Subject: Driverless stacker for our fermentation lines

Hello,

We build automated fermentation lines for distilleries. Racks of starter now move by hand truck, and operators can't be found for the night shift. We want a driverless counterbalanced pallet stacker to deliver as part of each line, about 150 a year.

It must lift 1,200 kg at a 500 mm load centre through 2,900 mm, in 30 seconds or less. The usual load is a steel rack 1,380 mm wide and 1,285 mm deep, on corner feet that leave 80 mm beneath it. Fork arms must be exchangeable to ISO 2328 class 2B. Floors fall about 1 in 60 towards drains, yet racks must be set down level.

The truck may be no wider than the rack and no longer than 3.2 m with its forks. It passes doors 2.6 m high and turns within a radius of 1.9 m. Our goods lifts take 2.5 t for the empty truck. On main aisles it should carry its full load at 1 m/s or more; a slow approach to the rack is fine.

Sites have 24 V chargers. One charge should last for 50 racks, each with a full lift and some 50 m of travel, at about two minutes a rack. The battery must come out without dismantling the mast or the controls.

People share the aisles, so the truck has to meet ISO 3691-4 and protect them in both directions of travel. A technician must be able to move it by hand control. We can't cut guide wires into the floor. The air is damp and carries some grain dust, but these are not explosion zones, and nothing is hosed down.

We aim for a price of about €42,000 per truck, ex works. How you make it, and with whom, is up to you.

Kind regards,
Head of Purchasing

---

**What the load does to the truck**

Distances run forward from the rear of the control cabinet's plinth, heights from the floor. I count on 2,000 kg of truck for stability and grip. The parts add up to an estimated 2,230 kg, which I use for wheels and drive.

**Keeping 1.2 t from tipping it**

1. *Load wheels beside the mast.* Their axle is at 1,215, only 135 mm behind the fork face. The load tips with 1,200 × 0.635 = 762 kg·m. With the centre of gravity an estimated 610 mm behind the axle, the truck holds with 2,000 × 0.61 = 1,220, or 1.6 times as much. Wheels behind the mast would sit 250 mm further back: 1,062 tipping against 720 holding, so the truck falls over.
2. *Ballast at the rear, battery in front of it.* Three steel slabs weigh 0.78 × 0.37 × 0.05 × 7,850 = 113 kg each. Swapping them with the battery would cost holding moment and bury the battery under the cabinet.
3. *Lead battery, 24 V 270 Ah.* Its 235 kg also work as ballast; lithium would cost more and need extra steel. A rack takes (130 A × 42 s + 160 A × 26 s + 21 A × 42 s + 10 A × 120 s) / 3,600 = 3.3 Ah. Four fifths of the charge would give about 65 racks at the battery's five-hour rate, 54 A. At two minutes a rack it gives 3.3 × 30 = 99 A, and so holds less.

**2.9 m of lift under a 2.6 m door**

4. *Two-stage mast.* A single stage would need rails above 3.3 m. Here two rams lift the inner mast 1,450 mm and leaf chains double that at the forks.
5. *Rams of 40 mm, outside the uprights.* They carry (2 × 1,430 + 170) × 9.81 = 29.7 kN, which is 118 bar on 25.1 cm². Rams of 30 mm would need 210 bar, above the pump's 150 bar relief. At 8.5 l/min their working stroke of 1,450 mm takes 3.64 l / 8.5 = 26 s. They have 1,460 mm, as soft limits stand 5 mm inside each end stop; with 1,450 the forks would rise only 2,880. Each chain carries 7.0 kN and breaks at 48.9.
6. *Uprights of S355 channel, 110 × 45 × 15.* With the mast upright, load and carriage bend them with 9.3 kN·m: 4.67 kN·m / 67.5 cm³ = 69 MPa each. At full height and 2° forward, the 13 kN·m of point 7 make that 96 MPa at most; S355 yields at 355. Carriage rollers 380 mm apart take 9.3 / 0.38 / 2 = 12 kN each, against 40 kN static.
7. *Tilt of 2° forward and 5° back.* This levels the rack lengthwise on a 1° floor and lets it lean back in travel. At full height and 2° forward, the load, carriage and masts ask about 13 kN·m. Two 50/30 cylinders, 610 mm above the pivot, give 21 kN·m at 140 bar.
8. *Forks 100 × 40, 980 mm apart.* They fit between the rack's feet. Each bends with 600 × 9.81 × 0.5 = 2.9 kN·m, or 110 MPa, and is rated 1,000 kg at 500 mm. Lowered to the soft limit, their top is at 55 mm. The carriage bars are milled in one piece with their ISO 2328 lips.

**One wheel that drives and steers**

9. *A single steered drive wheel, 1,340 mm behind the load axle.* Driving both load wheels would grip better, but needs a second motor, gearbox and controller, which would raise the price. At ±90° the truck turns about its load axle.
10. *Traction.* Rolling at 2% and a slope of 1 in 60 ask 3,430 × 9.81 × 0.037 × 0.125 = 156 N·m at the wheel. The 2.5 kW motor and 22:1 gearbox give 185 rated.
11. *Steering.* Empty, the wheel carries about 10 kN. Turning it on the spot takes 0.7 × 10 kN × 0.03 m = 210 N·m. A 400 W servo, its 50:1 head and a 17/96 gear pair give 290. A crossed roller bearing of 135 kN static carries the unit.
12. *Load wheels 150 × 110, rated 1,700 kg.* The worst case on a level floor is (2,230 + 1,200 − 310) / 2 = 1,560 kg, with the mast forward and the forks up. Where the floor falls 1 in 60 across the truck, the load, 3.45 m up, adds 1,200 × 3.45 / 60 / 0.93 = 74 kg to the lower wheel, and the mast adds more. That is too close on an estimated mass: wheels of a higher rating must be chosen before release.

**Finding the way and stopping for people**

13. *Navigation laser on an arm of the outer mast, top at 2,324.* It looks over the lowered mast, so the floor stays uncut.
14. *A safety scanner at each end and a rubber edge round the bumper.* Forks first, speed is held to 0.3 m/s. The safety controller has separate outputs for two contactors in series, the brake and the valves. Stop buttons sit on both sides of the cabinet. A pendant with an enabling switch moves the truck by hand.
15. *Cables and hoses.* The battery leads are 70 mm², and the plus lead passes a 325 A fuse right behind the plug. The traction motor's leads hang in a free loop that twists with the steering. The carriage's lead runs over a pulley beside a chain sheave, so it moves as the chains do. Hose-burst valves sit at the rams.

**Making 150 a year without costly tools**

- Chassis and mast: S355 plate, laser-, plasma- or flame-cut, and sawn channel, welded; the skirt is S235, laser-cut and rolled. A casting would need patterns. Pin holes are reamed in line and the slewing ring's recess is milled after welding, because welding moves them.
- Ballast and bumper: plasma-cut S235. Hatches, bay lid and pump tray: laser-cut S235.
- Pins, axles, sheaves, gears: 42CrMo4, turned; the gears are hobbed. Roller stubs, wheel spacers and motor adapter: S355, turned.
- Hood: 5 mm ABS, vacuum-formed over one male tool, then routed. An injection mould wouldn't pay. Hood insert and trims are cut from ABS plate; the small scanner guard is sintered PA12.
- Cabinet and door: 2 mm DC01, with a 3 mm frame round the opening, laser-cut, folded and welded, with a foam gasket against dust. The crowned roof is rolled.
- Brackets, plinth and sensor arm: S235, laser-cut and folded where needed; the posts are sawn.
- Valve blocks: milled aluminium. Heat plate: bare laser-cut aluminium. Roller pads and lead pulley: turned acetal.
- Bought: motors, gearbox, brake, bearings, wheels, mast rollers, cylinders, pump, valves, chains, forks, battery, controllers and sensors.

**Order of assembly**

1. Weld, machine and paint the chassis.
2. Lower the ballast in and bolt the pump tray on top.
3. Hang the slewing ring, gearbox and wheel under the deck; add traction motor and servo from above.
4. Fit the load wheels and the front scanner.
5. Build carriage, masts, rams, chains and sensor arm as one unit; pin it to the chassis and fit the tilt cylinders.
6. Fit the power electronics, plinth and bench-wired cabinet.
7. Lower the battery in and strap it down; fit lid, scanner, hood, bumper, hatches and forks.
8. Fill and bleed; calibrate steering, height and laser; prove the brakes and stopping fields.

For service, the hood comes off once its screws and the disconnect switch's knob are out, and side hatches open the pump bay.

**Check against the brief**

- 1,200 kg at 500 mm: met in balance and in the static strength of the members worked out above. At full height and 2° forward the tipping reserve falls to about 1.3, so the stability test decides.
- Lift 2,900 mm: met between the soft limits, 2 × (1,460 − 10) = 2,900. Within 30 s: 26 s by calculation, but not yet shown. Friction raises the pump's pressure to an estimated 143 bar, close under its 150 bar relief, so this is to be tested with the full load; if the valve opens, its setting must go up.
- Rack: met in size, 25 mm spare under it. Its middle lies about 655 mm from the fork face, so a full rack may weigh only 762 / 0.79 = 965 kg for the same tipping moment. By the lift's pressure sensor the truck refuses a heavier load, at a setting to be found by trial, unless the job names a load centre within 500 mm; then the limit is 1,200 kg. Do any of the buyer's full racks weigh more than 965 kg? ISO 2328 class 2B: met, with two bars that span 407 mm in height and start 152 mm above the forks' underside.
- Level set-down: missed, as on its feet a rack takes the floor's fall either way: can the buyer give each rack place four foot plates shimmed level? On the forks the mast levels it where the floor falls along the truck, 2° and 5° against 1°, but not where it falls across, as the mast doesn't tilt sideways. Near the floor, the controller holds forward tilt to 1°: where their taper begins, the forks then drop 985 × sin 1° = 17 mm of the 40 mm under them at set-down; 2° would leave only 6 mm.
- Width: met, 1,200 mm of 1,380. Length: met, 2,908 mm of 3,200 over the rubber edge. Doors: met, 2,331 mm of 2,600 at most with the mast lowered. Turning radius: met, 1,703 mm of 1,900. The scanners' new places, asked for below, may add at most 1,900 − 1,703 = 197 mm at the rear and (1,380 − 1,200) / 2 = 90 mm on each side.
- Empty mass 2.5 t: about 2,230 kg estimated, to be weighed.
- 1 m/s: met on dry main aisles, 1.2 m/s drive end first. Loaded, the drive wheel keeps only (1,220 − 762) / 1.34 = 342 kg, so on the slope it needs a friction of 3,200 × 0.037 / 342 = 0.35, and wet floors can make it slip. This stays open: if no tyre grips that well in the wet, the truck needs more ballast at the rear or driven load wheels. Its brake is the only one, so the load wheels need spring-applied brakes too. Their wells leave only 5 mm each side of the wheel, so the housings must be redrawn to take them. A grooved tyre is to be tested for wet pull.
- 24 V: met. 50 racks a charge: not shown. They take 165 Ah in 100 minutes; the battery's maker must state its capacity at 99 A, and if four fifths of that is less, a larger battery is needed. Then it is to be tested.
- Battery exchange: met, with a low lifting beam. The sensor arm hangs over the bay and leaves about 260 mm for slings, so an overhead hook can't drop straight in. The antenna's lead hangs across the bay and has to be unplugged first.
- ISO 3691-4: missed as long as the load wheels have no brakes and the scanners leave gaps; the rest is to be tested. The rear scanner looks out about 420 mm above the floor and misses a person lying there, and the rubber edge, 54 mm deep, can't stop the truck from 1.2 m/s in time. The front scanner sees out only between the load wheels, so the truck's front corners lie outside its field. The rear scanner must look out below 200 mm; its place behind the drive wheel has to be worked out and may lengthen the truck. Each front corner needs a scanner of its own.
- Hand control: met, by the pendant.
- No floor wires: met in layout, to be tested on site. The raised mast hides part of the laser's view, and tilting the mast tilts its plane.
- Damp and dust: to be tested, once protection classes are set for the bought electrical parts.
- €42,000: not costed. The single drive wheel, lead battery, cut-plate weldments and vacuum-formed hood serve it.

**Still to be done**

The scanners' new places and the load wheels' brakes aren't in the model below yet; all four points hold up its release.

1. Place the scanners and prove their fields.
2. Choose load wheels of a higher rating, fit their brakes, and measure wet stops and wet pull.
3. Find the pressure setting for the rack's weight limit by trial.
4. Settle the foot plates and the battery's size, and cost the truck.

design.py (build123d, millimetres) builds the pieces and their assembly, and ends with product, the parts list, where each made piece names the folder of its shop programs. Its other words: bodies: what moves as one, the first standing still; joins: how the copies of a body hold; joints: a tree, each at 0 in the pose drawn; stops: copies that meet at the end of a range; loops: pins that close a linkage; couples: gears, screws, belts and cables; rolls: how it runs on the floor; cables: drawn only; order: each copy with the way it comes from, and how far; show: about six seconds of the product at work; along: threaded on before the wire is fixed; carries: the load of its use; yearly: how many are made in a year; spec: the ratings, loads, sizes and flows of such a product; drives: what moves each axis; tools: tool points with their payload; unit: two parts of one bought reducer or screw. Part 1 of 6:

FILE: design.py
"""Driverless counterbalanced pallet stacker: 1,200 kg at 500 mm, 2,900 mm lift, 24 V.

x runs across the truck, y toward the forks, z up; y = 0 is the rear face of the plinth.
Plates of the chassis and mast are sketched in these coordinates and placed by their thickness alone.
"""
import math
from functools import cache

from build123d import *


PITCH = {3: 0.5, 4: 0.7, 5: 0.8, 6: 1, 8: 1.25, 10: 1.5, 12: 1.75, 16: 2, 18: 1.5, 19: 1, 20: 2.5, 22: 1.5}
CLEAR = {3: 3.4, 4: 4.5, 5: 5.5, 6: 6.6, 8: 9, 12: 13.5, 16: 17, 20: 22}
CLINCH = {5: (6.4, 8.7, 2), 6: (8.75, 11, 4)}  # clinch nuts: hole, diameter, height
RUN_OUT = 3  # pitches of core hole under a blind thread
DRILL_POINT = 118
LEAD_IN = 1
ROOT_GAP = 2  # between plates that are butt-welded
SIDES = (1, -1)  # right, left

# Chassis
HALF, SIDE = 445, 10
INSIDE = HALF - SIDE
FLOOR_Z, FLOOR = 40, 20
FLOOR_TOP = FLOOR_Z + FLOOR
BODY_TOP = 970
SIDE_REAR, SIDE_FRONT = -45, 1065
SIDE_STEP_Y, SIDE_STEP_Z, SIDE_FRONT_Z = 385, 995, 938
REAR_WALL_Y, REAR_WALL = 40, 10
MID_WALL_Y, FRONT_WALL_Y, WALL = 430, 870, 20
FRONT_WALL_TOP, FRONT_WALL_HALF, FRONT_WALL_SHOULDER = 880, 310, 690
PASS_D, DRIVER_HOLE = 60, 12  # ways for cables and hoses, and for a straight driver
LANE_X, LANE_Z, PUMP_PASS, SENSOR_PASS, BATTERY_PASS, FRONT_PASS = 375, 330, (-255, 440), (375, 430), (0, 826), (250, 115)
POWER_SLOT, POWER_PASS, TILT_PASS_Z = (150, 44), (20, 940), 560
LANES = [(s * LANE_X, LANE_Z) for s in SIDES]
SMALL_PASS, GROMMET_LIP = 30, 2  # a grommet lines each way
HATCH_Y, HATCH_Z, HATCH, HATCH_GAP = (55, 425), (150, 925), 6, 2
JAMB_Y, JAMB_W, JAMB_Z = (70, 410), 40, (130, 945)
HATCH_SCREW_Z = (176, 805)
LEDGE, LEDGE_PITCH = (40, 380, 20), 300
LEDGE_Y = (REAR_WALL_Y + REAR_WALL + MID_WALL_Y) / 2
RAIL, RAIL_Y, RAIL_Z, RAIL_FOOT = 20, (420, 975), (1022, 978), 895
RAIL_SCREWS = [(480, 918), (920, 918)]  # into bosses inside the side plates
LID, LID_HALF, LID_SCREW_X, LID_GRIP_X = 3, 390, LEDGE_PITCH / 2, 230  # it lifts out between the rails
LID_SCREW_Y = (MID_WALL_Y + WALL + LEDGE[0] / 2, FRONT_WALL_Y + WALL / 2)
LID_Y = (MID_WALL_Y + WALL + 1, FRONT_WALL_Y + WALL + 5)

# Load wheel housings
AXLE_PLATE_Z, AXLE_PLATE = 30, 50
AXLE_PLATE_TOP = AXLE_PLATE_Z + AXLE_PLATE
FOOT_REAR, FOOT_FRONT, FOOT_HALF, FOOT_R, FOOT_TOP = FRONT_WALL_Y + WALL, 1305, 545, 100, 122
MAST_WELL_Y, WHEEL_WELL_Y = 1020, 1135
CHEEK, NOSE, NOSE_TOP = 20, 10, 95
LOAD_X, LOAD_Y, LOAD_D, LOAD_W, LOAD_HUB_D = 465, 1215, 150, 110, 110
LOAD_Z, WHEEL_WELL = LOAD_D / 2, 120
AXLE_D, AXLE_PLAY, AXLE_L = 30, 0.02, WHEEL_WELL + 2 * CHEEK
BEARING_D, BEARING_W = 72, 19  # 6306
BEARING_PRESS, BUSH_PRESS = 0.03, 0.08  # a tighter seat would pinch the bearing; shoulder and spacer locate it
SPACER_D, SPACER_W = 40, (WHEEL_WELL - LOAD_W) / 2 - 0.5

# Skirt and bumper
SKIRT, SKIRT_TOP, SKIRT_LAP_Y = 8, 300, 15
SKIRT_CORNER_Y, SKIRT_PEAK_Y, SKIRT_CORNER_R, SKIRT_BOW_R = -321, -381, 110, 2000
TONGUE_TOP, TONGUE_HALF, TONGUE_FOOT = 368, 108, 215
BUMPER_Z, BUMPER, BUMPER_END = 42, 40, 155
BUMPER_PLAN = (472, -345, -475, 150, 1100)  # half width, corner y, peak y, corner radius, bow radius
EDGE_PLAN = (497, -375, -545, 185, 1000)
BUMPER_SCREW_Y, SUNK_HEAD, EDGE_LEAD_Y = (-20, 110), 18, -140  # ISO 10642 M8

# Hood. Each row: x, y of the bulge, z of the shelf, y of the waist, y under the brow, set-back of the brow, z of the top
HOOD_ROWS = [
    (0, -349, 394, -234, -232, 0, 1036), (80, -348, 394, -234, -232, 0, 1036), (130, -345, 396, -256, -252, 0, 1035),
    (190, -339, 399, -270, -262, 0, 1034), (250, -333, 402, -274, -262, 0, 1033), (310, -325, 405, -272, -260, 0, 1032),
    (350, -318, 408, -268, -256, 0, 1031), (385, -305, 411, -261, -247, 5, 1028), (412, -283, 415, -251, -235, 17, 1023),
    (428, -261, 418, -241, -223, 31, 1017), (440, -240, 421, -230, -210, 46, 1010)]
HOOD_WALL, HOOD_HALF, HOOD_FOOT, HOOD_FRONT = 5, INSIDE - 1, SKIRT_TOP + 2, -3
HOOD_STOCK = (280, 20)  # z and y to which the sheet is formed before trimming
BROW_Y, BROW_Z, BROW_LEAN = -208, 900, 17
BROW = Plane((0, BROW_Y, BROW_Z), x_dir=(1, 0, 0), z_dir=(0, -math.cos(math.radians(BROW_LEAN)), math.sin(math.radians(BROW_LEAN))))
NOTCH_HALF, NOTCH_TOP, NOTCH_R = 100, -432, 40  # the scanner's opening, measured in the plane of the brow
HOOD_SCREW, BUFFER_D, HOOD_WASHER = (140, -300, 404), 18, (16, 4)
INSERT_EDGE = [(0, -78, 900), (268, -50, 45), (312, 88, 32)]
INSERT_RIM, INSERT_LAP, INSERT_BACK, INSERT_FLOOR, INSERT_BORDER = 5, 11, -15, -7, 19
WELL_X, WELL_V, WELL_D, WELL_DEPTH, BOSS_H, INSERT_SCREW_X = 184, 12, 76, 4, 6, (132, 236)
TRIM, TRIM_BEVEL, TRIM_FOOT = 12, 9, BUMPER_Z + BUMPER + 2
TRIM_EDGE = [(-243, TRIM_FOOT), (-243, 590, 1500), (-143, 1019, 45), (SIDE_REAR - 2, 1019), (SIDE_REAR - 2, TRIM_FOOT)]
TRIM_SCREWS, TRIM_WELL = [(-86, 216), (-86, 827)], (18, 6)
TRIM_SLEEVE, INSERT_SLEEVE, SLEEVE_FLANGE = (8.4, 11), (6.2, 8), (2.5, 1)  # steel sleeves take the screws' load off the plastic
BRACKET, BRACKET_X, BRACKET_Z, BRACKET_SCREWS = 6, (112, 345), 930, [(150, 954), (305, 954)]
DISCONNECT_AT, DISCONNECT_PITCH, DISCONNECT_TOP = (290, -85), 76, 1044
HOOD_REST, HOOD_REST_Z = (660, 25, 6), 1023  # takes a weight that leans on the hood

# Rear scanner
SCANNER_Y, SCANNER_Z, SCANNER = -268, 398, (102, 106, 152)
SCANNER_FOOT_SCREW, SCANNER_BACK_SCREW, SCANNER_SOCKET_Z = (78, -298), (30, 500), 525
GUARD_HALF, GUARD_NOSE, GUARD_Z, GUARD_WALL = 66, -387, (452, 592, 648), 3
GUARD_SCREWS, GUARD_WINDOW, GUARD_WINDOW_Z = [(-285, 472), (-285, 535), (-320, 472)], (40, 14), 493
FORK_SCANNER_Z, FORK_SCANNER_SCREW = 45, (35, 980)  # its twin looks along the floor under the forks

# Drive and steering
STEER_Y, WHEEL_D, WHEEL_W, RIM_D = -125, 250, 100, 190
WHEEL_Z, WHEEL_PCD, WHEEL_WEB = WHEEL_D / 2, 90, (8, 20)
GEARBOX_TOP, LAYSHAFT_X, HELICAL_Z, HELICAL, BEVEL = 300, 80, 259, (18, 78), (13, 66)
MODULE, RING_TEETH, PINION_TEETH, GEAR_W, BACKLASH = 3, 96, 17, 20, 0.2
PINION_X = -MODULE * (RING_TEETH + PINION_TEETH) / 2
PINION_BORE, PINION_HUB, PINION_L, END_WASHER, KEY, KEY_FIT = 19, 38, 46, (25, 3), 6, 0.02
SLEW_BORE, SLEW_D, SLEW_W, SLEW_TRACK, SLEW_INNER_PCD, SLEW_OUTER_PCD, SLEW_HOLES = 115, 240, 28, 178, 139, 217, 12
SLEW_LAND, PILOT_D, PILOT_H, PILOT_PLAY, GEAR_SEAT = 164, 100, 5, 0.04, 8
SLEW_Z, SLEW_SEAT = GEARBOX_TOP + GEAR_W + 8, 3  # the outer ring lies in a recess of the deck
SLEW_TOP = SLEW_Z + SLEW_W
DECK_Z, DECK, DECK_BORE = SLEW_TOP - SLEW_SEAT, 20, 182
DECK_TOP = DECK_Z + DECK
DECK_EDGE = [(0, -326), (300, -303, 150), (420, -190), (420, SIDE_REAR), (INSIDE, SIDE_REAR), (INSIDE, REAR_WALL_Y)]
GUSSET_X, GUSSET_Y, GUSSET_FOOT, BUMPER_PASS = 270, -270, 100, (360, -120)
STOP_R, STOP_PHASE, STOP_ANGLE = 131, 45, 101  # the stops meet at 95 degrees each way
ADAPTER_FLANGE_Z, MOTOR_Z, MOTOR_FLANGE_D, MOTOR_PILOT, MOTOR_PCD, ADAPTER_SINK = 385, 410, 224, 160, 200, 14
MOTOR_D, MOTOR_L, MOTOR_FLANGE, MOTOR_SHAFT = 170, 270, 12, 22
BRAKE_D, BRAKE_L, BRAKE_PCD, BRAKE_BORE, BRAKE_HUB, BRAKE_DISC = 148, 54.9, 132, 20, (42, 25), (119, 10)
ENCODER_D, ENCODER_L, ENCODER_PCD = 80, 24, 64
SERVO_SQUARE, SERVO_PITCH, SERVO_PILOT, SERVO_FLANGE, SERVO_L = 80, 64, 60, 10, 260
TOOTH_SENSOR_ANGLE, TOOTH_SENSOR_L, TOOTH_SENSOR_GAP = 215, 70, 1  # it counts the ring gear's teeth

# Ballast, battery and pump
SLAB, SLABS, SLAB_BOLT_X = (780, 370, 50), 3, 345
TRAY_Z, TRAY = FLOOR_TOP + SLABS * SLAB[2], (760, 350, 12)
TRAY_TOP = TRAY_Z + TRAY[2]
PUMP_AT, PUMP_FEET, PUMP_AXIS_Z, TANK_NECK = (-20, 165), (120, 170), 95, (110, 24)
BLOCK, BLOCK_AT, BLOCK_SCREWS, SANDWICH = (100, 80, 70), [(-230, 345), (230, 345)], [(-39, -30), (39, 30)], 40
VALVE_SCREWS = [(-21.5, -15.5), (19, -16.25), (19, 16.25), (-21.5, 15.5)]  # ISO 4401-03
VALVE_PORTS = {"P": (0, -10.4), "T": (0, 10.4), "A": (-8.8, 0), "B": (8.8, 0)}  # ISO 4401-03, looking down on the subplate
OIL_WAY, PORT_Z = 6, {"P": 18, "T": 41, "A": 55, "B": 55}
PORT, PORT_PITCH, PORT_DEPTH, SPOT_FACE = 12, 1.5, 13, (20, 1)  # ISO 9974, M12 x 1.5
BATTERY, BATTERY_Y = (624, 284, 537), 660  # DIN 43535, twelve cells 3 PzS 270
BATTERY_TOP = FLOOR_TOP + BATTERY[2]
BATTERY_STOP, HOLD_DOWN, HOLD_DOWN_X, HOLD_DOWN_PITCH = (60, 65, 20), (30, 350, 8), 205, 320  # the stops stand 3 off the tray
PLUG, PLUG_Z, PLUG_PITCH = (112, 88, 45), 735, 96
CHARGER, CHARGER_AT = (112, 60, 45), (250, 935)
MAIN_FUSE, MAIN_FUSE_AT = (110, 60, 60), (-150, 830)  # screw pitch, height, depth; on the mid wall, right behind the plug
SOCKET, LOOM_SOCKET, SOCKET_L = 12, 23, 9  # circular connectors M12 x 1 to IEC 61076-2-101, and M23 x 1
LEAD_PLUG, LOOM_PLUG, ANGLED_PLUG = (15, 30), (27, 45), (16, 24)  # diameter and length; height and reach of the angled plug's tail

# Power electronics under the hood
HEAT_PLATE, HEAT_Z = (800, 440, 10), 695
HEAT_Y, HEAT_SCREWS = REAR_WALL_Y - HEAT_PLATE[2], (760, 400)
CONTROLLER, CONTROLLER_PITCH, CONTROLLER_AT, UNIT_FOOT = (155, 212, 70), (135, 192), [(290, 630), (-290, 630)], 11
SMALL_UNITS = {  # screw pitch, height, depth, and the x and z of each copy
    "Steering controller": ((130, 100, 45), [(-270, 835)]), "Steering fuse": ((50, 30, 25), [(-330, 765)]), "Busbar": ((110, 80, 50), [(60, 850)]),
    "Main contactor": ((90, 80, 75), [(230, 850), (-100, 850)]), "Branch fuse": ((70, 36, 75), [(234, 765), (-234, 765)])}

# Mast
STROKE, MAST_UP, TILT = 1460, 215, (-2, 5)  # soft limits take 5 of the stroke at each end
MAST_Y, CHANNEL, MAST_FOOT = 1095, (110, 45, 15), 60
MAST_REAR, MAST_FRONT = MAST_Y - CHANNEL[0] / 2, MAST_Y + CHANNEL[0] / 2
OUTER_X, OUTER_L, INNER_X, INNER_L = 375, 1960, 327, 2005
INNER_FOOT = MAST_FOOT + MAST_UP
CROWN_Z, CROWN = INNER_FOOT + INNER_L, 40
CROWN_EDGE = [(150, 1080, 40), (200, 1005, 20), (405, 1005, 30), (442, 1060, 30), (442, MAST_FRONT + 8, 25)]
TIE_Y, TIE_DEPTH, TIE, TIE_Z, UPPER_TIE, UPPER_TIE_Z = 965, 35, 40, (215, 740), 80, 1845
INNER_TIE, INNER_TIE_Z = (2 * INNER_X - 20, 100, 15), INNER_FOOT + 270
PIVOT_Y, PIVOT_Z, PIVOT_X, PIVOT_D, PIVOT_BUSH, PIVOT_R = 985, 150, OUTER_X - CHANNEL[1] / 2, 30, 34, 42
MAST_LUG, PIVOT_LUG, LUG_GAP = 25, 20, 1
TILT_X, TILT_Z, TILT_EYE_Y, TILT_LENGTH, TILT_CLOSED, TILT_STROKE = 356, TIE_Z[1] + TIE / 2, 925, 370, 317, 75
TILT_BASE_Y, TILT_BORE, TILT_ROD = TILT_EYE_Y - TILT_LENGTH, 50, 30
PIN_D, PIN_BUSH, PIN_PLAY, EYE_W, LUG, LUG_R = 25, 28, 0.06, 30, 15, 30
PIN_SHIM, PIN_END_PLAY = 1, 0.3  # a shim under each circlip takes up what the welded lugs stray
CLIPS = {25: (23.9, 1.2, 1.3, 3), 30: (28.6, 1.5, 1.6, 3.5), 35: (33, 1.5, 1.6, 3.9)}  # DIN 471: groove, ring, slot, ring width
ROLLER_D, ROLLER_TREAD, ROLLER_W = 79.6, 27, 20  # the outer ring is wider than the inner one
STUB_D, STUB_COLLAR, STUB_SPIGOT, STUB_L, PAD = 35, (45, 5), (25, 12), 29, (34, 2.8, 12, 8)
ROLLER_PLAY, PAD_SHIM = 0.2, 1  # the shim is chosen to leave 0.2 between pad and channel
INNER_ROLLER_Z = (45, 480)  # above the inner mast's foot
RAM_X, RAM_Y, RAM_D, BARREL_D, BARREL_Z, BARREL_TOP = OUTER_X + 27, 1105, 40, 52, 135, 2005
RAM_BASE, RAM_COLLAR = 40, 12
RAM_L = CROWN_Z - MAST_UP - BARREL_Z - RAM_BASE
RAM_SEAT, STRAP, STRAP_Z, STRAP_WALL, RAM_PORT_Z = 25, 20, 1975, 7, 155
STRAP_SCREW_Y, STRAP_LEGS = 45, (60, 10)  # from the middle of the upright; front and rear leg
CHAIN_X, SHEAVE_Y, SHEAVE_DROP, SHEAVE_R, SHEAVE_D = 235, 1052, 60, 48, 108
CHAIN, CHAIN_PITCH, CHAIN_W, LEAF = 15, 15.875, 20.3, 2.45  # leaf chain BL 534 (ISO 4347 LH1034): plate height, pitch, width over the pins, plate
CHAIN_WAY, PULLEY_W, PULLEY_WAY, PULLEY_PLAY, CARRIAGE_LEAD = 22, 14, 8, 0.5, 7  # the carriage's lead runs over a pulley beside the left sheave
SHEAVE_Z = CROWN_Z - SHEAVE_DROP
ANCHOR_HEAD, ANCHOR_L, ANCHOR_PIN, TAKE_UP = (28, 28), 120, (6, 20), 55  # the lower anchors stand proud, to take up the chains' wear
ANCHOR_FLATS, COMB, COMB_X, COMB_Z = 22, 5.2, 3.7, 11  # two slots take the chain's two pairs of inner plates
SUPPLY, SUPPLY_PITCH = (100, 50, 135), 70
WIRE_AT, WIRE_BOX, WIRE_PITCH, WIRE_END_Z = 100, (70, 75, 75), 50, INNER_TIE_Z + 35

# Carriage and forks: ISO 2328 class 2B
FORK_Z = 5 + 2 * MAST_UP
BAR, BAR_FACE, LIP, LIP_ANGLE, CARRIAGE_H, BAR_DROP = (1200, 140, 40), 1310, (16, 13), 20, 407, 152
BAR_FOOT = FORK_Z + BAR_DROP
BAR_TOP, BAR_Y = BAR_FOOT + CARRIAGE_H, BAR_FACE - BAR[2]
NOTCH, NOTCH_PITCH, NOTCHES = 17, 70, 15
REMOVAL_SLOT, FORK_STOP = 95, (575, 45)  # the stop screws' x, and their drop below the lip
PLATE_X, PLATE, CARRIAGE_ROLLER_Z = INNER_X - 68, 20, (FORK_Z + 100, FORK_Z + 480)
CHAIN_LUG, CHAIN_LUG_Z = (50, 70, 25), FORK_Z + 250
FORK, FORK_X, FORK_TAPER, FORK_TIP = (1070, 100, 40), 490, 450, 12
HOOK_W, HOOK_REACH, HOOK_TOP, HOOK_FOOT, HOOK_PLAY = 80, 38, BAR_TOP + 35, BAR_FOOT - 24, 1.5
LATCH_Y, LATCH_PIN, LATCH_GUIDE = BAR_FACE - NOTCH / 2, 16, (20, 20)  # the pin stands in a notch, its guide is screwed into the hook
TIP_POCKET, LEAD_GROOVE, GROOVE_TOP = (240, 16, 4), 6, FORK_Z + 365  # the pocket's length, width and roof
FLAT_SENSOR, FLAT_SENSOR_PITCH, CHAIN_SWITCH_Z = (40, 16, 10), 28, FORK_Z + 410
CARRIAGE_HUB, CARRIAGE_HUB_PITCH, CARRIAGE_HUB_DROP = (166, 50, 30), 150, 60  # behind the lower bar
LOAD_SENSOR, LOAD_SENSOR_X, LOAD_SENSOR_PITCH = (40, 60, 22), 140, 26

# Sensor arm
ARM_HALF, ARM, ARM_Z, ARM_END, ARM_PEAK = 50, 3, 1858, 672, (825, 1988)
ARM_FOOT, ARM_SCREWS = (180, UPPER_TIE, 6), (144, 46)
POST, POST_Y, HEAD_Z, HEAD, HEAD_HALF, HEAD_Y = (40, 3), 792, 2188, 4, 62, (668, 862)
VISOR, VISOR_ANGLE = 85, 32
LASER_SCREW, CAMERA_SCREW, CAMERA_TILT = (32, 820), (30, 700), 25
LAMP, LAMP_Z, LAMP_SCREW_X = (100, 66, 38), 1902, 33
SPOT_D, SPOT_AT, SPOT_SCREW = 72, (-92, 655, 1968), (710, 1925)
SOUNDER_Y, SOUNDER_SCREW = 700, (32, 730)
ARM_SIDE_SCREWS = [(833, 1892), (833, 1872), (721, 1955), (690, 1930)]  # they hold the leads' clips
HUB, HUB_Y, HUB_SCREW_X = (76, 100, 38), 890, 28
ANTENNA_X, ANTENNA, ANTENNA_Z, ANTENNA_PITCH, EYE_X = 140, (42, 35, 160), 1862, 22, 45
DUCT_X, DUCT, DUCT_PITCH = -300, (32, 3), 28
FLAG_X, FLAG, FLAG_Z, EYE_SENSOR = OUTER_X - 8, (85, 220, 5), 1975, (MAST_FRONT + 58, 1985, 40, 20)

# Plinth and cabinet
TOP_DECK, PLINTH, CABINET_Z, CABINET_L, CABINET_TOP = 6, 3, 1110, 370, 1620
PLINTH_LEDGE, ROOF_SLOPE, ROOF_R = 6, 0.07, 5600  # the roof is crowned
PLINTH_Z = BODY_TOP + TOP_DECK
POST_BAR, POST_AT = 30, [(s * 424, y) for s in SIDES for y in (24, CABINET_L - 24)]
LOOM_PASS, LOOM_Y, LOOM_PASS_X = (190, 40), 320, (-160, 180)
LOOM_PASSES = [(x, LOOM_Y) for x in LOOM_PASS_X]
DECK_PASS, DECK_PASSES = (100, 22), [(-200, 20), (90, 20)]
SHEET, BEND_R, DOOR_Z, SEAM_Y, SEAM = 2, 3, 1196, 88, 1
DOOR_KINK, DOOR_LEAN = 1412, 13
DOOR_SLOPE = math.tan(math.radians(DOOR_LEAN))
DOOR_UPPER = Plane((0, 0, DOOR_KINK), x_dir=(1, 0, 0), z_dir=(0, -math.cos(math.radians(DOOR_LEAN)), math.sin(math.radians(DOOR_LEAN))))
FRAME, FRAME_SIDE, FRAME_HEAD, FRAME_SILL, GASKET, GASKET_GAP = 3, 27, 22, 1222, (10, 8), 6  # the door shuts on a foam gasket
FRAME_Y = SEAM_Y + SEAM
RIM_Y = FRAME_Y - GASKET_GAP
DISPLAY, DISPLAY_V, DISPLAY_CUT, DISPLAY_STUD_X, LOCK_V = (230, 100, 8), 112, (186, 84), 105, 188
PANEL, PANEL_Z, PANEL_CUT, PANEL_SCREWS = (298, 176, 2), 1309, (266, 150), (282, 160)
PANEL_TAB, PANEL_TAB_PITCH, DOOR_SCREW_V = (36, 8), 118, 28
BUTTON_HOLE = 22.3
BUTTONS = {"Fault lamp": (-106, 48), "Start button": (-106, -2), "Reset button": (-106, -54), "Pause button": (-53, -54), "Call button": (53, -54), "Power switch": (106, 48), "Mode switch": (106, -2), "Brake switch": (106, -54), "Pendant socket": (0, -54)}
SCREEN, SCREEN_V, SCREEN_CUT = (96, 72, 3), 22, (84, 60)
STRIP_FOOT, STRIP_TOP, STRIP_W, STRIP, STRIP_LEAD = (283, 1252), (366, 1540), 46, 5, (298, 1300)
HINGE, HINGE_Z, HINGE_X, HINGE_SCREWS, DOOR_SWING = (28, 56, 3), (1236, 1472), HALF + 5.75, (19, 34), 180
STOP_AT, LOOM_GLAND = (300, 1555), (30, 1180)
KEEPER = (70, 40, 3)
DOOR_BLOCK, DOOR_BLOCK_AT = (70, 30, 25), [(220, 1370), (220, 1262)]  # terminals on the door's back, for the door loom and the safety loom
MOUNT, MOUNT_Z, MOUNT_SCREWS, BOSS = (740, 370, 4), 1400, (680, 320), (20, 15)
MOUNT_Y = CABINET_L - SHEET - BOSS[1] - MOUNT[2]
COMPUTER, COMPUTER_AT, COMPUTER_PITCH = (220, 130, 55), (-200, 1490), (204, 100)
BOARD, BOARD_AT, BOARD_PITCH, STANDOFF = (120, 80, 2), (170, 1490), (110, 70), (4.2, 12)
OUTPUTS, OUTPUT_PITCH, TERMINAL_ROW, SUPPLY_TERMINALS = 8, 12, 33, (-38, 38)  # the board's screw terminals; lamp and valve supply
DIN_L, DIN_Z, DIN_PITCH, END_CLAMP = 620, 1315, 590, (10, 44, 18)  # EN 60715 top-hat rail 35 x 7.5
DIN_UNITS = {"DC converter": (-230, 64, 124, 115), "Safety controller": (-100, 112, 110, 112), "Network radio": (30, 46, 124, 100), "Terminal row": (180, 160, 60, 46)}  # x, width, height, depth

# The load: a rack of starter blocks
RACK, RACK_Y, RACK_POST, RACK_RAIL, RACK_PITCH, TIERS = (1380, 1285), BAR_FACE + FORK[2] + 12, 40, 70, 190, 5
RACK_Z = FORK_Z + FORK[2]
RACK_FOOT = RACK_Z - 80


# ---------------------------------------------------------------- sketching aids

ON, UNDER = (Align.CENTER, Align.CENTER, Align.MIN), (Align.CENTER, Align.CENTER, Align.MAX)
CUT = Mode.SUBTRACT
X, Y, Z = Vector(1, 0, 0), Vector(0, 1, 0), Vector(0, 0, 1)


def at(point, axis=Z, across=None):
    """The place whose z points along axis."""
    axis = Vector(axis)
    return Plane(point, x_dir=across or (Y if abs(axis.X) > 0.9 else X), z_dir=axis).location


def grid(pitch, centre=(0, 0)):
    return [(centre[0] + i * pitch[0] / 2, centre[1] + j * pitch[1] / 2) for i in SIDES for j in SIDES]


def ring(pcd, count, start=0, centre=(0, 0)):
    angles = [math.radians(start + 360 * k / count) for k in range(count)]
    return [(centre[0] + pcd / 2 * math.cos(a), centre[1] + pcd / 2 * math.sin(a)) for a in angles]


def both(half):
    """The corners of a right half, and their mirror images."""
    return [*half, *((-c[0], *c[1:]) for c in half[::-1] if c[0])]


def outline(*corners):
    """A face through corners (u, v), or (u, v, radius) where one is rounded."""
    face = Face(Wire.make_polygon([c[:2] for c in corners]))
    for c in corners:
        if len(c) > 2 and c[2]:
            face = face.fillet_2d(c[2], [face.vertices().sort_by_distance((*c[:2], 0))[0]])
    return face if face.normal_at().Z > 0 else -face


def folded(corners, thickness, radius):
    """The section of a bent sheet that lies to the left of a line of corners; a third figure is that bend's own inside radius."""
    points = [Vector(c[:2]) for c in corners]
    ways = [(b - a).normalized() for a, b in zip(points, points[1:])]
    near, far = [], []
    for c, p, a, b in zip(corners, points, [ways[0], *ways], [*ways, ways[-1]]):
        q = p + Z.cross(a + b) * (thickness / (1 + a.dot(b)))
        inside, turn = c[2] if len(c) > 2 else radius, a.cross(b).Z
        radii = (0, 0) if abs(turn) < 1e-9 else (inside + thickness, inside) if turn > 0 else (inside, inside + thickness)
        near.append((p.X, p.Y, radii[0]))
        far.append((q.X, q.Y, radii[1]))
    return outline(*near, *far[::-1])


def holes(spots, d):
    """Round holes in the open sketch."""
    with Locations(*spots):
        Circle(d / 2, mode=CUT)


def bores(places, d, depth):
    """Flat-bottomed or through holes in the open part."""
    with Locations(*places):
        Cylinder(d / 2, depth, align=UNDER, mode=CUT)


def drilled(places, d, depth):
    """Blind holes that end in the drill's point."""
    bores(places, d, depth)
    with Locations(*(p * Pos(0, 0, -depth) for p in places)):
        Cone(0, d / 2, d / 2 / math.tan(math.radians(DRILL_POINT / 2)), align=UNDER, mode=CUT)


def core(d, pitch=None):
    return round(d - (pitch or PITCH[d]) + 0.01, 1)


def tapped(places, d, depth, pitch=None):
    """Blind threads, with their core holes."""
    drilled(places, core(d, pitch), depth + RUN_OUT * (pitch or PITCH[d]))
    bores(places, d, depth)


def lead_in(part, d):
    """Chamfers both mouths of the open part's holes of one size."""
    chamfer([edge for edge in part.edges().filter_by(GeomType.CIRCLE) if edge.is_closed and abs(edge.radius - d / 2) < 1e-6], LEAD_IN)


def sockets(places, d=SOCKET):
    """The threaded collars of keyed sockets, on the open part."""
    with Locations(*(p * Pos(0, 0, -2) for p in places)):
        Cylinder(d / 2, SOCKET_L + 2, align=ON)


def turned(*profile):
    """The half section (radius, z) of a round piece."""
    return Plane.XZ * outline(*profile)


def sleeve(bore, d, length, edge=0.5):
    r, s = bore / 2, d / 2
    return turned((r, edge), (r + edge, 0), (s - edge, 0), (s, edge), (s, length - edge), (s - edge, length), (r + edge, length), (r, length - edge))


def gear(teeth):
    """An involute spur gear's outline, with a tooth on +x."""
    pitch, pressure = MODULE * teeth / 2, math.radians(20)
    base, tip, root = pitch * math.cos(pressure), pitch + MODULE, pitch - 1.25 * MODULE
    involute = lambda r: math.tan(a := math.acos(min(base / r, 1))) - a
    half = lambda r: (math.pi * MODULE / 2 - BACKLASH) / (2 * pitch) + involute(pitch) - involute(r)
    spot = lambda r, a: Vector(r * math.cos(a), r * math.sin(a))
    radii = [root, pitch - MODULE / 2, tip] if base < root else [root, base, pitch + MODULE / 4, tip]
    edges = []
    for k in range(teeth):
        a, b = (2 * math.pi * j / teeth for j in (k, k + 1))
        for s in SIDES:
            flank = [spot(r, a + s * half(r)) for r in radii]
            edges += [Edge.make_three_point_arc(*flank[-3:]), *(Edge.make_line(*flank[:2]) for _ in flank[3:])]
        edges.append(Edge.make_three_point_arc(spot(tip, a - half(tip)), spot(tip, a), spot(tip, a + half(tip))))
        edges.append(Edge.make_three_point_arc(spot(root, a + half(root)), spot(root, (a + b) / 2), spot(root, b - half(root))))
    return Face(Wire(edges))


# ---------------------------------------------------------------- chassis weldment

BUMPER_SPOTS = [(y, BUMPER_Z + BUMPER / 2) for y in BUMPER_SCREW_Y]
HEAT_SPOTS = grid(HEAT_SCREWS, (0, HEAT_Z))
SLAB_SPOTS = [(s * SLAB_BOLT_X, 0) for s in SIDES]
PLUG_SPOTS = [(x + s * PLUG_PITCH / 2, z) for x, z in ((0, PLUG_Z), CHARGER_AT) for s in SIDES]
LID_HOLES = [at((s * LID_SCREW_X, WALL / 2, FRONT_WALL_TOP)) for s in SIDES]
LEDGE_SPOTS = [(0, s * LEDGE_PITCH / 2) for s in SIDES]
FUSE_SPOTS = [(MAIN_FUSE_AT[0] + s * MAIN_FUSE[0] / 2, MAIN_FUSE_AT[1]) for s in SIDES]
TILT_PASSES = [(s * TILT_X, TILT_PASS_Z) for s in SIDES]


def make_side_plate():
    """The drive end's side, round the hatch and up to the seam."""
    rear, seam = HATCH_Y
    with BuildPart() as plate:
        with BuildSketch(Plane.YZ):
            add(outline((SIDE_REAR, FLOOR_Z), (seam, FLOOR_Z), (seam, HATCH_Z[0]), (rear, HATCH_Z[0], 10), (rear, HATCH_Z[1], 10), (seam, HATCH_Z[1]),
                        (seam, SIDE_STEP_Z), (SIDE_STEP_Y, SIDE_STEP_Z, 12), (SIDE_STEP_Y, BODY_TOP, 5), (SIDE_REAR, BODY_TOP)))
            holes(BUMPER_SPOTS, 8)
        extrude(amount=SIDE)
    return plate.part


def make_bay_side():
    seam = HATCH_Y[1]
    with BuildPart() as plate:
        with BuildSketch(Plane.YZ):
            add(outline((seam, FLOOR_Z), (FOOT_REAR, FLOOR_Z), (FOOT_REAR, AXLE_PLATE_TOP), (SIDE_FRONT, AXLE_PLATE_TOP), (SIDE_FRONT, SIDE_FRONT_Z, 25), (seam, SIDE_STEP_Z)))
        extrude(amount=SIDE)
    return plate.part


def make_floor():
    with BuildPart() as plate:
        with BuildSketch():
            add(outline(*both([(INSIDE, REAR_WALL_Y), (INSIDE, FOOT_REAR)])))
            holes([(x, LEDGE_Y) for x, _ in SLAB_SPOTS], 16)
            holes([(0, BATTERY_Y)], PASS_D)  # drain
        extrude(amount=FLOOR)
    return plate.part


def make_rear_wall():
    with BuildPart() as plate:
        with BuildSketch(Plane.XZ):
            add(outline(*both([(INSIDE, FLOOR_TOP), (INSIDE, BODY_TOP)])))
            with Locations(POWER_PASS):
                SlotOverall(*POWER_SLOT, mode=CUT)
            holes([PUMP_PASS, SENSOR_PASS], PASS_D)
            holes(FUSE_SPOTS, DRIVER_HOLE)
            holes(HEAT_SPOTS + BRACKET_SCREWS, 8)
        extrude(amount=-REAR_WALL)
    return plate.part


def make_mid_wall():
    with BuildPart() as plate:
        with BuildSketch(Plane.XZ):
            add(outline(*both([(INSIDE, FLOOR_TOP), (INSIDE, BODY_TOP)])))
            holes([*LANES, BATTERY_PASS, *TILT_PASSES], PASS_D)
            holes([CHARGER_AT], SMALL_PASS)
            holes(PLUG_SPOTS + FUSE_SPOTS, 6)
        extrude(amount=-WALL)
    return plate.part


def make_front_wall():
    with BuildPart() as plate:
        with BuildSketch(Plane.XZ):
            add(outline(*both([(INSIDE, FLOOR_TOP), (INSIDE, FRONT_WALL_SHOULDER), (FRONT_WALL_HALF, FRONT_WALL_SHOULDER, 20), (FRONT_WALL_HALF, FRONT_WALL_TOP, 10)])))
            holes(LANES, PASS_D)
            holes([FRONT_PASS], SMALL_PASS)
            holes(PLUG_SPOTS[:2], DRIVER_HOLE)
        extrude(amount=-WALL)
        tapped(LID_HOLES, 8, 18)
    return plate.part


def make_jamb():
    with BuildPart() as strip:
        with BuildSketch(Plane.YZ):
            add(outline(*both([(JAMB_W / 2, z) for z in JAMB_Z])))
            holes([(0, z) for z in HATCH_SCREW_Z], 8)
        extrude(amount=SIDE)
    return strip.part


def make_ledge():
    with BuildPart() as bar:
        with BuildSketch():
            Rectangle(*LEDGE[:2])
            holes(LEDGE_SPOTS, 8)
        extrude(amount=LEDGE[2])
    return bar.part


def make_battery_stop():
    """It stands on a wall at y = 0, level with the rim of the battery's tray."""
    with BuildPart() as stop:
        with BuildSketch():
            add(outline(*both([(BATTERY_STOP[0] / 2, 0), (BATTERY_STOP[0] / 2, BATTERY_STOP[1], 10)])))
            holes([(0, (FRONT_WALL_Y - MID_WALL_Y - WALL - HOLD_DOWN_PITCH) / 2)], 8)
        extrude(amount=BATTERY_STOP[2])
    return stop.part


HOLD_DOWN_SPOTS = [(0, s * HOLD_DOWN_PITCH / 2) for s in SIDES]


def make_hold_down():
    with BuildPart() as bar:
        with BuildSketch():
            RectangleRounded(*HOLD_DOWN[:2], 6)
            holes(HOLD_DOWN_SPOTS, CLEAR[8])
        extrude(amount=HOLD_DOWN[2])
    return bar.part


def make_trim_lug():
    with BuildPart() as lug:
        with BuildSketch(Plane.YZ):
            add(outline((-20, -25, 10), (90, -25, 5), (90, 25, 5), (-20, 25, 10)))
            holes([(0, 0)], 8)
        extrude(amount=SIDE)
    return lug.part


FORK_SCANNER_HOLES = [at((*p, AXLE_PLATE)) for p in both([FORK_SCANNER_SCREW])]


def make_axle_plate():
    cheek_x, well_x = LOAD_X + WHEEL_WELL / 2, LOAD_X - WHEEL_WELL / 2 - CHEEK
    with BuildPart() as plate:
        with BuildSketch():
            add(outline(*both([(FOOT_HALF, FOOT_REAR, FOOT_R), (FOOT_HALF, MAST_WELL_Y), (cheek_x, MAST_WELL_Y), (cheek_x, WHEEL_WELL_Y), (well_x, WHEEL_WELL_Y), (well_x, MAST_WELL_Y, 10)])))
        extrude(amount=AXLE_PLATE)
        tapped(FORK_SCANNER_HOLES, 6, 14)
    return plate.part


def make_outer_cheek():
    rear = MAST_WELL_Y + ROOT_GAP
    with BuildPart() as plate:
        with BuildSketch(Plane.YZ):
            add(outline((rear, AXLE_PLATE_Z), (FOOT_FRONT, AXLE_PLATE_Z, 15), (FOOT_FRONT, FOOT_TOP, 35), (WHEEL_WELL_Y - 10, FOOT_TOP, 60), (MAST_WELL_Y + 25, AXLE_PLATE_TOP, 60), (rear, AXLE_PLATE_TOP)))
            holes([(LOAD_Y, LOAD_Z)], AXLE_D)
        extrude(amount=CHEEK)
        lead_in(plate, AXLE_D)
    return plate.part


AXLE_LOCK = at((CHEEK / 2, LOAD_Y, FOOT_TOP))


def make_inner_cheek():
    with BuildPart() as plate:
        with BuildSketch(Plane.YZ):
            add(outline((WHEEL_WELL_Y, AXLE_PLATE_Z), (FOOT_FRONT, AXLE_PLATE_Z, 15), (FOOT_FRONT, FOOT_TOP, 35), (WHEEL_WELL_Y + 40, FOOT_TOP, 30), (WHEEL_WELL_Y, AXLE_PLATE_TOP)))
            holes([(LOAD_Y, LOAD_Z)], AXLE_D)
        extrude(amount=CHEEK)
        lead_in(plate, AXLE_D)
        bores([AXLE_LOCK], 8, FOOT_TOP - LOAD_Z)
    return plate.part


def make_wheel_nose():
    with BuildPart() as plate:
        with BuildSketch(Plane.XZ):
            add(outline(*both([(WHEEL_WELL / 2, FLOOR_Z), (WHEEL_WELL / 2, NOSE_TOP)])))
        extrude(amount=NOSE)
    return plate.part


def make_pivot_lug():
    foot = AXLE_PLATE_TOP - PIVOT_Z
    with BuildPart() as lug:
        with BuildSketch(Plane.YZ):
            add(outline((-80, foot), (MAST_WELL_Y - PIVOT_Y - 5, foot), (PIVOT_R, -20, 30), (PIVOT_R, PIVOT_R, 38), (-PIVOT_R + 8, PIVOT_R, 38)))
            holes([(0, 0)], PIVOT_D)
        extrude(amount=PIVOT_LUG)
        lead_in(lug, PIVOT_D)
    return lug.part


def clevis_lug(reach, foot):
    """A lug round a 25 mm pin on x, that stands on a face at y = -reach."""
    with BuildPart() as lug:
        with BuildSketch(Plane.YZ):
            add(outline((-reach, -foot), (0, -LUG_R), (LUG_R, -LUG_R, LUG_R - 2), (LUG_R, LUG_R, LUG_R - 2), (0, LUG_R), (-reach, foot)))
            holes([(0, 0)], PIN_D)
        extrude(amount=LUG / 2, both=True)
        lead_in(lug, PIN_D)
    return lug.part


def make_cylinder_lug():
    return clevis_lug(TILT_BASE_Y - MID_WALL_Y - WALL, 55)


STEER_AT = (0, STEER_Y)
RING_SPOTS = ring(SLEW_OUTER_PCD, SLEW_HOLES, 15, STEER_AT)
SERVO_SPOTS = grid((SERVO_PITCH, SERVO_PITCH), (PINION_X, STEER_Y))
STOP_SPOTS = [ring(2 * STOP_R, 1, STOP_PHASE + s * STOP_ANGLE, STEER_AT)[0] for s in SIDES]
FOOT_SPOTS, BUFFER_SPOTS = both([SCANNER_FOOT_SCREW]), both([HOOD_SCREW[:2]])
TOOTH_SENSOR_AT = ring(MODULE * RING_TEETH, 1, TOOTH_SENSOR_ANGLE, STEER_AT)[0]
SLEW_RECESS = SLEW_D + 0.15


def make_drive_deck():
    with BuildPart() as plate:
        with BuildSketch():
            add(outline(*both(DECK_EDGE)))
            holes([STEER_AT], DECK_BORE)
            holes([(PINION_X, STEER_Y)], SERVO_PILOT)
            holes([BUMPER_PASS], SMALL_PASS)
            holes(RING_SPOTS, CLEAR[8])
            holes(STOP_SPOTS, 16)
            holes([TOOTH_SENSOR_AT], SOCKET)
            holes(SERVO_SPOTS + FOOT_SPOTS + BUFFER_SPOTS, 6)
        extrude(amount=DECK)
        bores([at((*STEER_AT, 0), -Z)], SLEW_RECESS, SLEW_SEAT)
        with Locations(STEER_AT):
            Cone(SLEW_RECESS / 2 + LEAD_IN, SLEW_RECESS / 2, LEAD_IN, align=ON, mode=CUT)
    return plate.part


def make_deck_gusset():
    with BuildPart() as plate:
        with BuildSketch(Plane.YZ):
            add(outline((REAR_WALL_Y, DECK_Z), (GUSSET_Y, DECK_Z), (GUSSET_Y, DECK_Z - 30), (REAR_WALL_Y - 30, GUSSET_FOOT), (REAR_WALL_Y, GUSSET_FOOT)))
        extrude(amount=SIDE / 2, both=True)
    return plate.part


SKIRT_HOLES = [at((s * INSIDE, *TRIM_SCREWS[0]), s * X) for s in SIDES]


def make_skirt():
    plan = [(-INSIDE, SKIRT_LAP_Y), (-INSIDE, SKIRT_CORNER_Y), (0, SKIRT_PEAK_Y, SKIRT_BOW_R - SKIRT), (INSIDE, SKIRT_CORNER_Y), (INSIDE, SKIRT_LAP_Y)]
    rim = [(-TONGUE_HALF / 2, TONGUE_TOP), (TONGUE_HALF, TONGUE_TOP, 25), (TONGUE_FOOT, SKIRT_TOP, 110), (2 * HALF, SKIRT_TOP), (2 * HALF, BODY_TOP), (-TONGUE_HALF / 2, BODY_TOP)]
    lean = (TONGUE_HALF + TONGUE_FOOT) / 2 / SKIRT_BOW_R  # each flank of the tongue is square to the plate
    with BuildPart() as skirt:
        extrude(Plane.XY.offset(FLOOR_Z) * folded(plan, SKIRT, SKIRT_CORNER_R - SKIRT), TONGUE_TOP + 10 - FLOOR_Z)
        for s in SIDES:
            extrude(Plane((0, SKIRT_PEAK_Y, 0), x_dir=(s, lean, 0), z_dir=(lean, -s, 0)) * outline(*rim), HALF, both=True, mode=CUT)
        bores(SKIRT_HOLES, 8, SKIRT)
        bores([at((INSIDE, EDGE_LEAD_Y, BUMPER_Z + BUMPER / 2), X)], 12, SKIRT)  # for the safety edge's lead
    return skirt.part


# ---------------------------------------------------------------- covers, bumper and ballast


def make_hatch():
    with BuildPart() as plate:
        with BuildSketch(Plane.YZ):
            with Locations((sum(HATCH_Y) / 2, sum(HATCH_Z) / 2)):
                RectangleRounded(HATCH_Y[1] - HATCH_Y[0] - 2 * HATCH_GAP, HATCH_Z[1] - HATCH_Z[0] - 2 * HATCH_GAP, 10 - HATCH_GAP)
            holes([(y, z) for y in JAMB_Y for z in HATCH_SCREW_Z], CLEAR[8])
        extrude(amount=HATCH)
    return plate.part


def make_bay_rail():
    with BuildPart() as rail:
        with BuildSketch(Plane.YZ):
            add(outline((RAIL_Y[0] + 35, RAIL_FOOT, 10), (RAIL_Y[1], RAIL_FOOT, 10), (RAIL_Y[1], RAIL_Z[1], 15), (RAIL_Y[0], RAIL_Z[0], 15), (RAIL_Y[0], PLINTH_Z + 3), (RAIL_Y[0] + 35, PLINTH_Z + 3, 10)))
            holes(RAIL_SCREWS, CLEAR[6])
        extrude(amount=RAIL)
    return rail.part


LID_SPOTS = [(s * LID_SCREW_X, y) for y in LID_SCREW_Y for s in SIDES]


def make_bay_lid():
    with BuildPart() as lid:
        with BuildSketch():
            add(outline(*both([(LID_HALF, y, 5) for y in LID_Y])))
            holes(LID_SPOTS, CLEAR[8])
            with Locations((0, BATTERY_Y)), GridLocations(40, 220, 9, 2):  # the battery's vents
                SlotOverall(120, 10, rotation=90, mode=CUT)
            with Locations(*both([(LID_GRIP_X, BATTERY_Y)])):  # hand holes
                SlotOverall(120, 35, rotation=90, mode=CUT)
        extrude(amount=LID)
    return lid.part


def bow(half, corner, peak, corner_r, bow_r, end):
    """A plan that follows the truck's rounded rear."""
    return outline(*both([(0, peak, bow_r), (half, corner, corner_r), (half, end)]))


BUMPER_HOLES = [at((s * BUMPER_PLAN[0], y, BUMPER / 2), s * X) for s in SIDES for y in BUMPER_SCREW_Y]
EDGE_LEAD = at((BUMPER_PLAN[0], EDGE_LEAD_Y, BUMPER / 2), X)


def make_bumper():
    with BuildPart() as bar:
        with BuildSketch():
            add(bow(*BUMPER_PLAN, BUMPER_END))
            add(bow(INSIDE + 2, SKIRT_CORNER_Y - 2, SKIRT_PEAK_Y - 2, SKIRT_CORNER_R + 2, SKIRT_BOW_R + 2, BUMPER_END), mode=CUT)
            add(outline(*both([(HALF, SIDE_REAR - 2), (HALF, BUMPER_END)])), mode=CUT)
        extrude(amount=BUMPER)
        bores([*BUMPER_HOLES, EDGE_LEAD], CLEAR[8], BUMPER_PLAN[0] - INSIDE)
        with Locations(*BUMPER_HOLES):
            Cone(CLEAR[8] / 2, SUNK_HEAD / 2, (SUNK_HEAD - CLEAR[8]) / 2, align=UNDER, mode=CUT)
    return bar.part


def make_ballast_slab():
    with BuildPart() as slab:
        with BuildSketch():
            RectangleRounded(*SLAB[:2], 20)
            holes(SLAB_SPOTS, CLEAR[16])
        extrude(amount=SLAB[2])
    return slab.part


# ---------------------------------------------------------------- hood


def hood_corners(x, bulge, shelf, waist, chin, back, top):
    """The corners round the hood's side view at one row."""
    brow = lambda z: (BROW_Y + back + (z - BROW_Z) * math.tan(math.radians(BROW_LEAN)), z)
    step = waist - bulge
    fade = max(60 - step, 0) / 4  # the shelf runs out round the corners
    corners = [(bulge - 1, HOOD_STOCK[0]), (bulge, 335), (bulge + 2, shelf - 24 - fade), (bulge + step / 9, shelf + 2 - fade), (bulge + step / 2, shelf + 7), (waist - step / 8, shelf + 13 + fade), (waist, shelf + 48 + fade),
               ((waist + chin) / 2 - 2, 590),
               (chin, 715), brow(775), brow(800), brow(900), brow(top - 70), brow(top - 42), brow(top - 24), (brow(top)[0] + 18, top - 7), (-90, top - 1), (HOOD_STOCK[1], top + 7)]
    return [Vector(x, y, z) for y, z in corners]


def blend(corners, t):
    """The point at t (0 to 1) of the smooth curve inside a line of corners."""
    knots = [0] * 3 + list(range(len(corners) - 2)) + [len(corners) - 3] * 3
    u = t * knots[-1]
    k = min(int(u), knots[-1] - 1)
    p = list(corners[k:k + 4])
    for r in (1, 2, 3):
        for j in range(3, r - 1, -1):
            share = (u - knots[k + j]) / (knots[k + j + 4 - r] - knots[k + j])
            p[j] = p[j - 1] * (1 - share) + p[j] * share
    return p[3]


@cache
def hood_sections(wall, count=41, spots=46):
    """Side views across the hood, a wall inside its skin."""
    guides = list(zip(*(hood_corners(*row) for row in [(-r[0], *r[1:]) for r in HOOD_ROWS[:0:-1]] + HOOD_ROWS)))
    sections = []
    for i in range(count):
        here, beside = ([blend(g, i / (count - 1) + step) for g in guides] for step in (0, 1e-4))
        points = []
        for t in (j / (spots - 1) for j in range(spots)):
            p = blend(here, t)
            normal = (blend(beside, t) - p).cross(blend(here, t + 1e-4) - p).normalized()
            flat = Vector(0, normal.Y, normal.Z)
            points.append(p - flat * (wall / flat.dot(flat)))
        heel = Vector(points[0].X, HOOD_STOCK[1], HOOD_STOCK[0])
        points[0], points[-1] = Vector(heel.X, points[0].Y, heel.Z), Vector(heel.X, heel.Y, points[-1].Z)
        sections.append(Wire([Edge.make_spline(points, parameters=list(range(spots))), Edge.make_line(points[-1], heel), Edge.make_line(heel, points[0])]))
    return sections


def insert_outline(inset):
    return Face(outline(*both(INSERT_EDGE)).outer_wire().offset_2d(-inset)) if inset else outline(*both(INSERT_EDGE))


def hood_notch():
    return outline(*both([(NOTCH_HALF, NOTCH_TOP - 200), (NOTCH_HALF, NOTCH_TOP, NOTCH_R)]))


HOOD_HOLES = [at((x, y, HOOD_SCREW[2])) for x, y in BUFFER_SPOTS]
KNOB_HOLE = 24


def make_hood():
    with BuildPart() as hood:
        add(Solid.make_loft(hood_sections(0)), clean=False)
        with Locations((0, HOOD_FRONT, HOOD_FOOT)):
            Box(2 * HOOD_HALF, HALF, BODY_TOP, align=(Align.CENTER, Align.MAX, Align.MIN), mode=Mode.INTERSECT)
        add(Solid.make_loft(hood_sections(HOOD_WALL)), mode=CUT, clean=False)
        extrude(BROW * insert_outline(INSERT_LAP - 1), 20, both=True, mode=CUT)
        extrude(BROW.offset(-150) * hood_notch(), 200, dir=BROW.z_dir, mode=CUT)
        bores([p * Pos(0, 0, 20) for p in HOOD_HOLES], CLEAR[6], 40)
        bores([at((*DISCONNECT_AT, DISCONNECT_TOP + 10))], KNOB_HOLE, 40)
    return hood.part


INSERT_SPOTS = [(x, WELL_V) for x in INSERT_SCREW_X]


def make_hood_insert():
    with BuildPart() as insert:
        extrude(insert_outline(0), INSERT_RIM, dir=Z)
        extrude(insert_outline(INSERT_LAP), -INSERT_BACK, dir=-Z)
        extrude(Plane.XY.offset(INSERT_RIM) * insert_outline(INSERT_BORDER), INSERT_RIM - INSERT_FLOOR, dir=-Z, mode=CUT)
        with Locations((-WELL_X, WELL_V, INSERT_FLOOR)):
            Cylinder(WELL_D / 2, BOSS_H, align=ON)
        bores([at((WELL_X, WELL_V, INSERT_FLOOR))], WELL_D, WELL_DEPTH)
        bores([at((*p, INSERT_FLOOR)) for p in INSERT_SPOTS], INSERT_SLEEVE[1], INSERT_FLOOR - INSERT_BACK)
    return insert.part


def corner_trim(side):
    """The red trim beside the hood, bevelled round its rear and top."""
    with BuildPart() as trim:
        with BuildSketch(Plane.YZ):
            add(outline(*TRIM_EDGE))
        extrude(amount=side * TRIM)
        rim = trim.faces().sort_by(Axis.X)[-1 if side > 0 else 0].edges()
        chamfer([e for e in rim if e.center().Y < SIDE_REAR - 20 and e.center().Z > TRIM_FOOT + 1], TRIM_BEVEL)
        wells = [at((side * TRIM, y, z), side * X) for y, z in TRIM_SCREWS]
        bores(wells, TRIM_SLEEVE[1], TRIM)
        bores(wells, *TRIM_WELL)
    return trim.part


def make_right_trim():
    return corner_trim(1)


def make_left_trim():
    return corner_trim(-1)

DISCONNECT_SPOTS = [(DISCONNECT_AT[0], DISCONNECT_AT[1] + s * DISCONNECT_PITCH / 2) for s in SIDES]
INSERT_HOLES = [BROW.location * Pos(*p, INSERT_BACK) for p in INSERT_SPOTS]
BRACKET_HOLES = [at((x, REAR_WALL_Y, z), Y) for x, z in BRACKET_SCREWS]
DISCONNECT_HOLES = [at((*p, BRACKET_Z + BRACKET)) for p in DISCONNECT_SPOTS]


def make_hood_bracket():
    seat = BROW.from_local_coords((0, 0, INSERT_BACK))
    on_seat = lambda z: (seat.Y + (z - seat.Z) * math.tan(math.radians(BROW_LEAN)), z)
    with BuildPart() as bracket:
        section = folded([(REAR_WALL_Y - BRACKET, BODY_TOP - 2), (REAR_WALL_Y - BRACKET, BRACKET_Z + BRACKET), on_seat(BRACKET_Z + BRACKET), on_seat(BROW_Z - 15)], BRACKET, BRACKET + 1)
        extrude(Plane.YZ.offset(BRACKET_X[0]) * section, BRACKET_X[1] - BRACKET_X[0], dir=X)
        bores(BRACKET_HOLES, CLEAR[8], BRACKET)
        bores(INSERT_HOLES + DISCONNECT_HOLES, 6, BRACKET)
    return bracket.part


def make_scanner_bracket():
    with BuildPart() as bracket:
        section = folded([(-335, DECK_TOP), (SCANNER_Y + BRACKET, DECK_TOP), (SCANNER_Y + BRACKET, GUARD_Z[1])], BRACKET, BRACKET)
        extrude(Plane.YZ * section, NOTCH_HALF - 8, both=True)
        with BuildSketch(Plane.XY.offset(DECK_TOP)):
            add(outline(*both([(NOTCH_HALF - 8, -335, 25), (NOTCH_HALF - 8, 0)])))
        extrude(amount=GUARD_Z[1], mode=Mode.INTERSECT)
        with BuildSketch(Plane.XZ):
            add(outline(*both([(NOTCH_HALF, DECK_TOP), (NOTCH_HALF, DECK_TOP + 22), (GUARD_HALF, GUARD_Z[0], 30), (GUARD_HALF, GUARD_Z[1], 10)])))
        extrude(amount=HALF, mode=Mode.INTERSECT)
        bores([at((*p, DECK_TOP + BRACKET)) for p in FOOT_SPOTS], CLEAR[6], BRACKET)
        bores([at((x, SCANNER_Y, z), -Y) for x, z in both([SCANNER_BACK_SCREW])], CLEAR[5], BRACKET)
        bores([at((0, SCANNER_Y, SCANNER_SOCKET_Z), -Y)], 20, BRACKET)  # for the scanner's plug
    return bracket.part


def make_fork_scanner_bracket():
    drop = SCANNER_Z - FORK_SCANNER_Z
    with BuildPart() as bracket:
        section = folded([(FORK_SCANNER_SCREW[1] - 15, AXLE_PLATE_TOP), (MAST_WELL_Y, AXLE_PLATE_TOP), (MAST_WELL_Y, SCANNER_SOCKET_Z - drop + 22)], BRACKET, BRACKET)
        extrude(Plane.YZ * section, SCANNER[0] / 2, both=True)
        bores([at((*p, AXLE_PLATE_TOP + BRACKET)) for p in both([FORK_SCANNER_SCREW])], CLEAR[6], BRACKET)
        bores([at((x, MAST_WELL_Y, z - drop), Y) for x, z in both([SCANNER_BACK_SCREW])], CLEAR[5], BRACKET)
        bores([at((0, MAST_WELL_Y, SCANNER_SOCKET_Z - drop), Y)], 20, BRACKET)
    return bracket.part


def make_scanner_guard():
    def body(wall):
        with BuildPart() as solid:
            with BuildSketch(Plane.XY.offset(GUARD_Z[0] - wall)):
                add(outline(*both([(GUARD_HALF - wall, GUARD_NOSE + wall, 55 - wall), (GUARD_HALF - wall, SCANNER_Y - 1 + wall)])))
            extrude(amount=GUARD_Z[2])
            with BuildSketch(Plane.YZ):
                add(outline((GUARD_NOSE - 5, 0), (0, 0), (0, GUARD_Z[2] - wall), (SCANNER_Y - 45, GUARD_Z[2] - wall, 90 - wall), (GUARD_NOSE - 5, GUARD_Z[1] - 1.3 * wall)))
            extrude(amount=HALF, both=True, mode=Mode.INTERSECT)
        return solid.part
    seats = [at((s * GUARD_HALF, y, z), s * X) for s in SIDES for y, z in GUARD_SCREWS]
    with BuildPart() as guard:
        add(body(0))
        add(body(GUARD_WALL), mode=CUT)
        with Locations(*seats):
            Cylinder(8, GUARD_HALF - SCANNER[0] / 2, align=UNDER)
        bores(seats, CLEAR[5], GUARD_HALF - SCANNER[0] / 2)
        with BuildSketch(Plane.XZ.offset(-GUARD_NOSE)), Locations((0, GUARD_WINDOW_Z)):
            SlotOverall(*GUARD_WINDOW, rotation=90)
        extrude(amount=-2 * GUARD_WALL, mode=CUT)
    return guard.part


# ---------------------------------------------------------------- steering and wheels

INNER_SPOTS = ring(SLEW_INNER_PCD, SLEW_HOLES, 15)
MOTOR_SPOTS = ring(MOTOR_PCD, 4, 45)
GEAR_STOP = at((*ring(2 * STOP_R, 1, STOP_PHASE)[0], GEAR_W))


def ring_gear_blank():
    tip, land, pilot = MODULE * (RING_TEETH / 2 + 1), SLEW_Z - GEARBOX_TOP, (SLEW_BORE - PILOT_PLAY) / 2
    return turned((PILOT_D / 2, LEAD_IN), (PILOT_D / 2 + LEAD_IN, 0), (tip, 0), (tip, GEAR_W), (SLEW_LAND / 2, GEAR_W), (SLEW_LAND / 2, land), (pilot, land),
                  (pilot, land + PILOT_H - LEAD_IN), (pilot - LEAD_IN, land + PILOT_H), (PILOT_D / 2 + 1, land + PILOT_H), (PILOT_D / 2 + 1, GEAR_SEAT), (PILOT_D / 2, GEAR_SEAT))


def make_ring_gear():
    with BuildPart() as wheel:
        revolve(ring_gear_blank(), Axis.Z)
        extrude(gear(RING_TEETH), 2 * GEAR_W, dir=Z, mode=Mode.INTERSECT)
        bores([at((*p, 2 * GEAR_W)) for p in INNER_SPOTS], CLEAR[8], 2 * GEAR_W)
        bores([GEAR_STOP], 8, GEAR_W)
    return wheel.part


KEY_TOP = PINION_BORE / 2 + 2.8  # DIN 6885
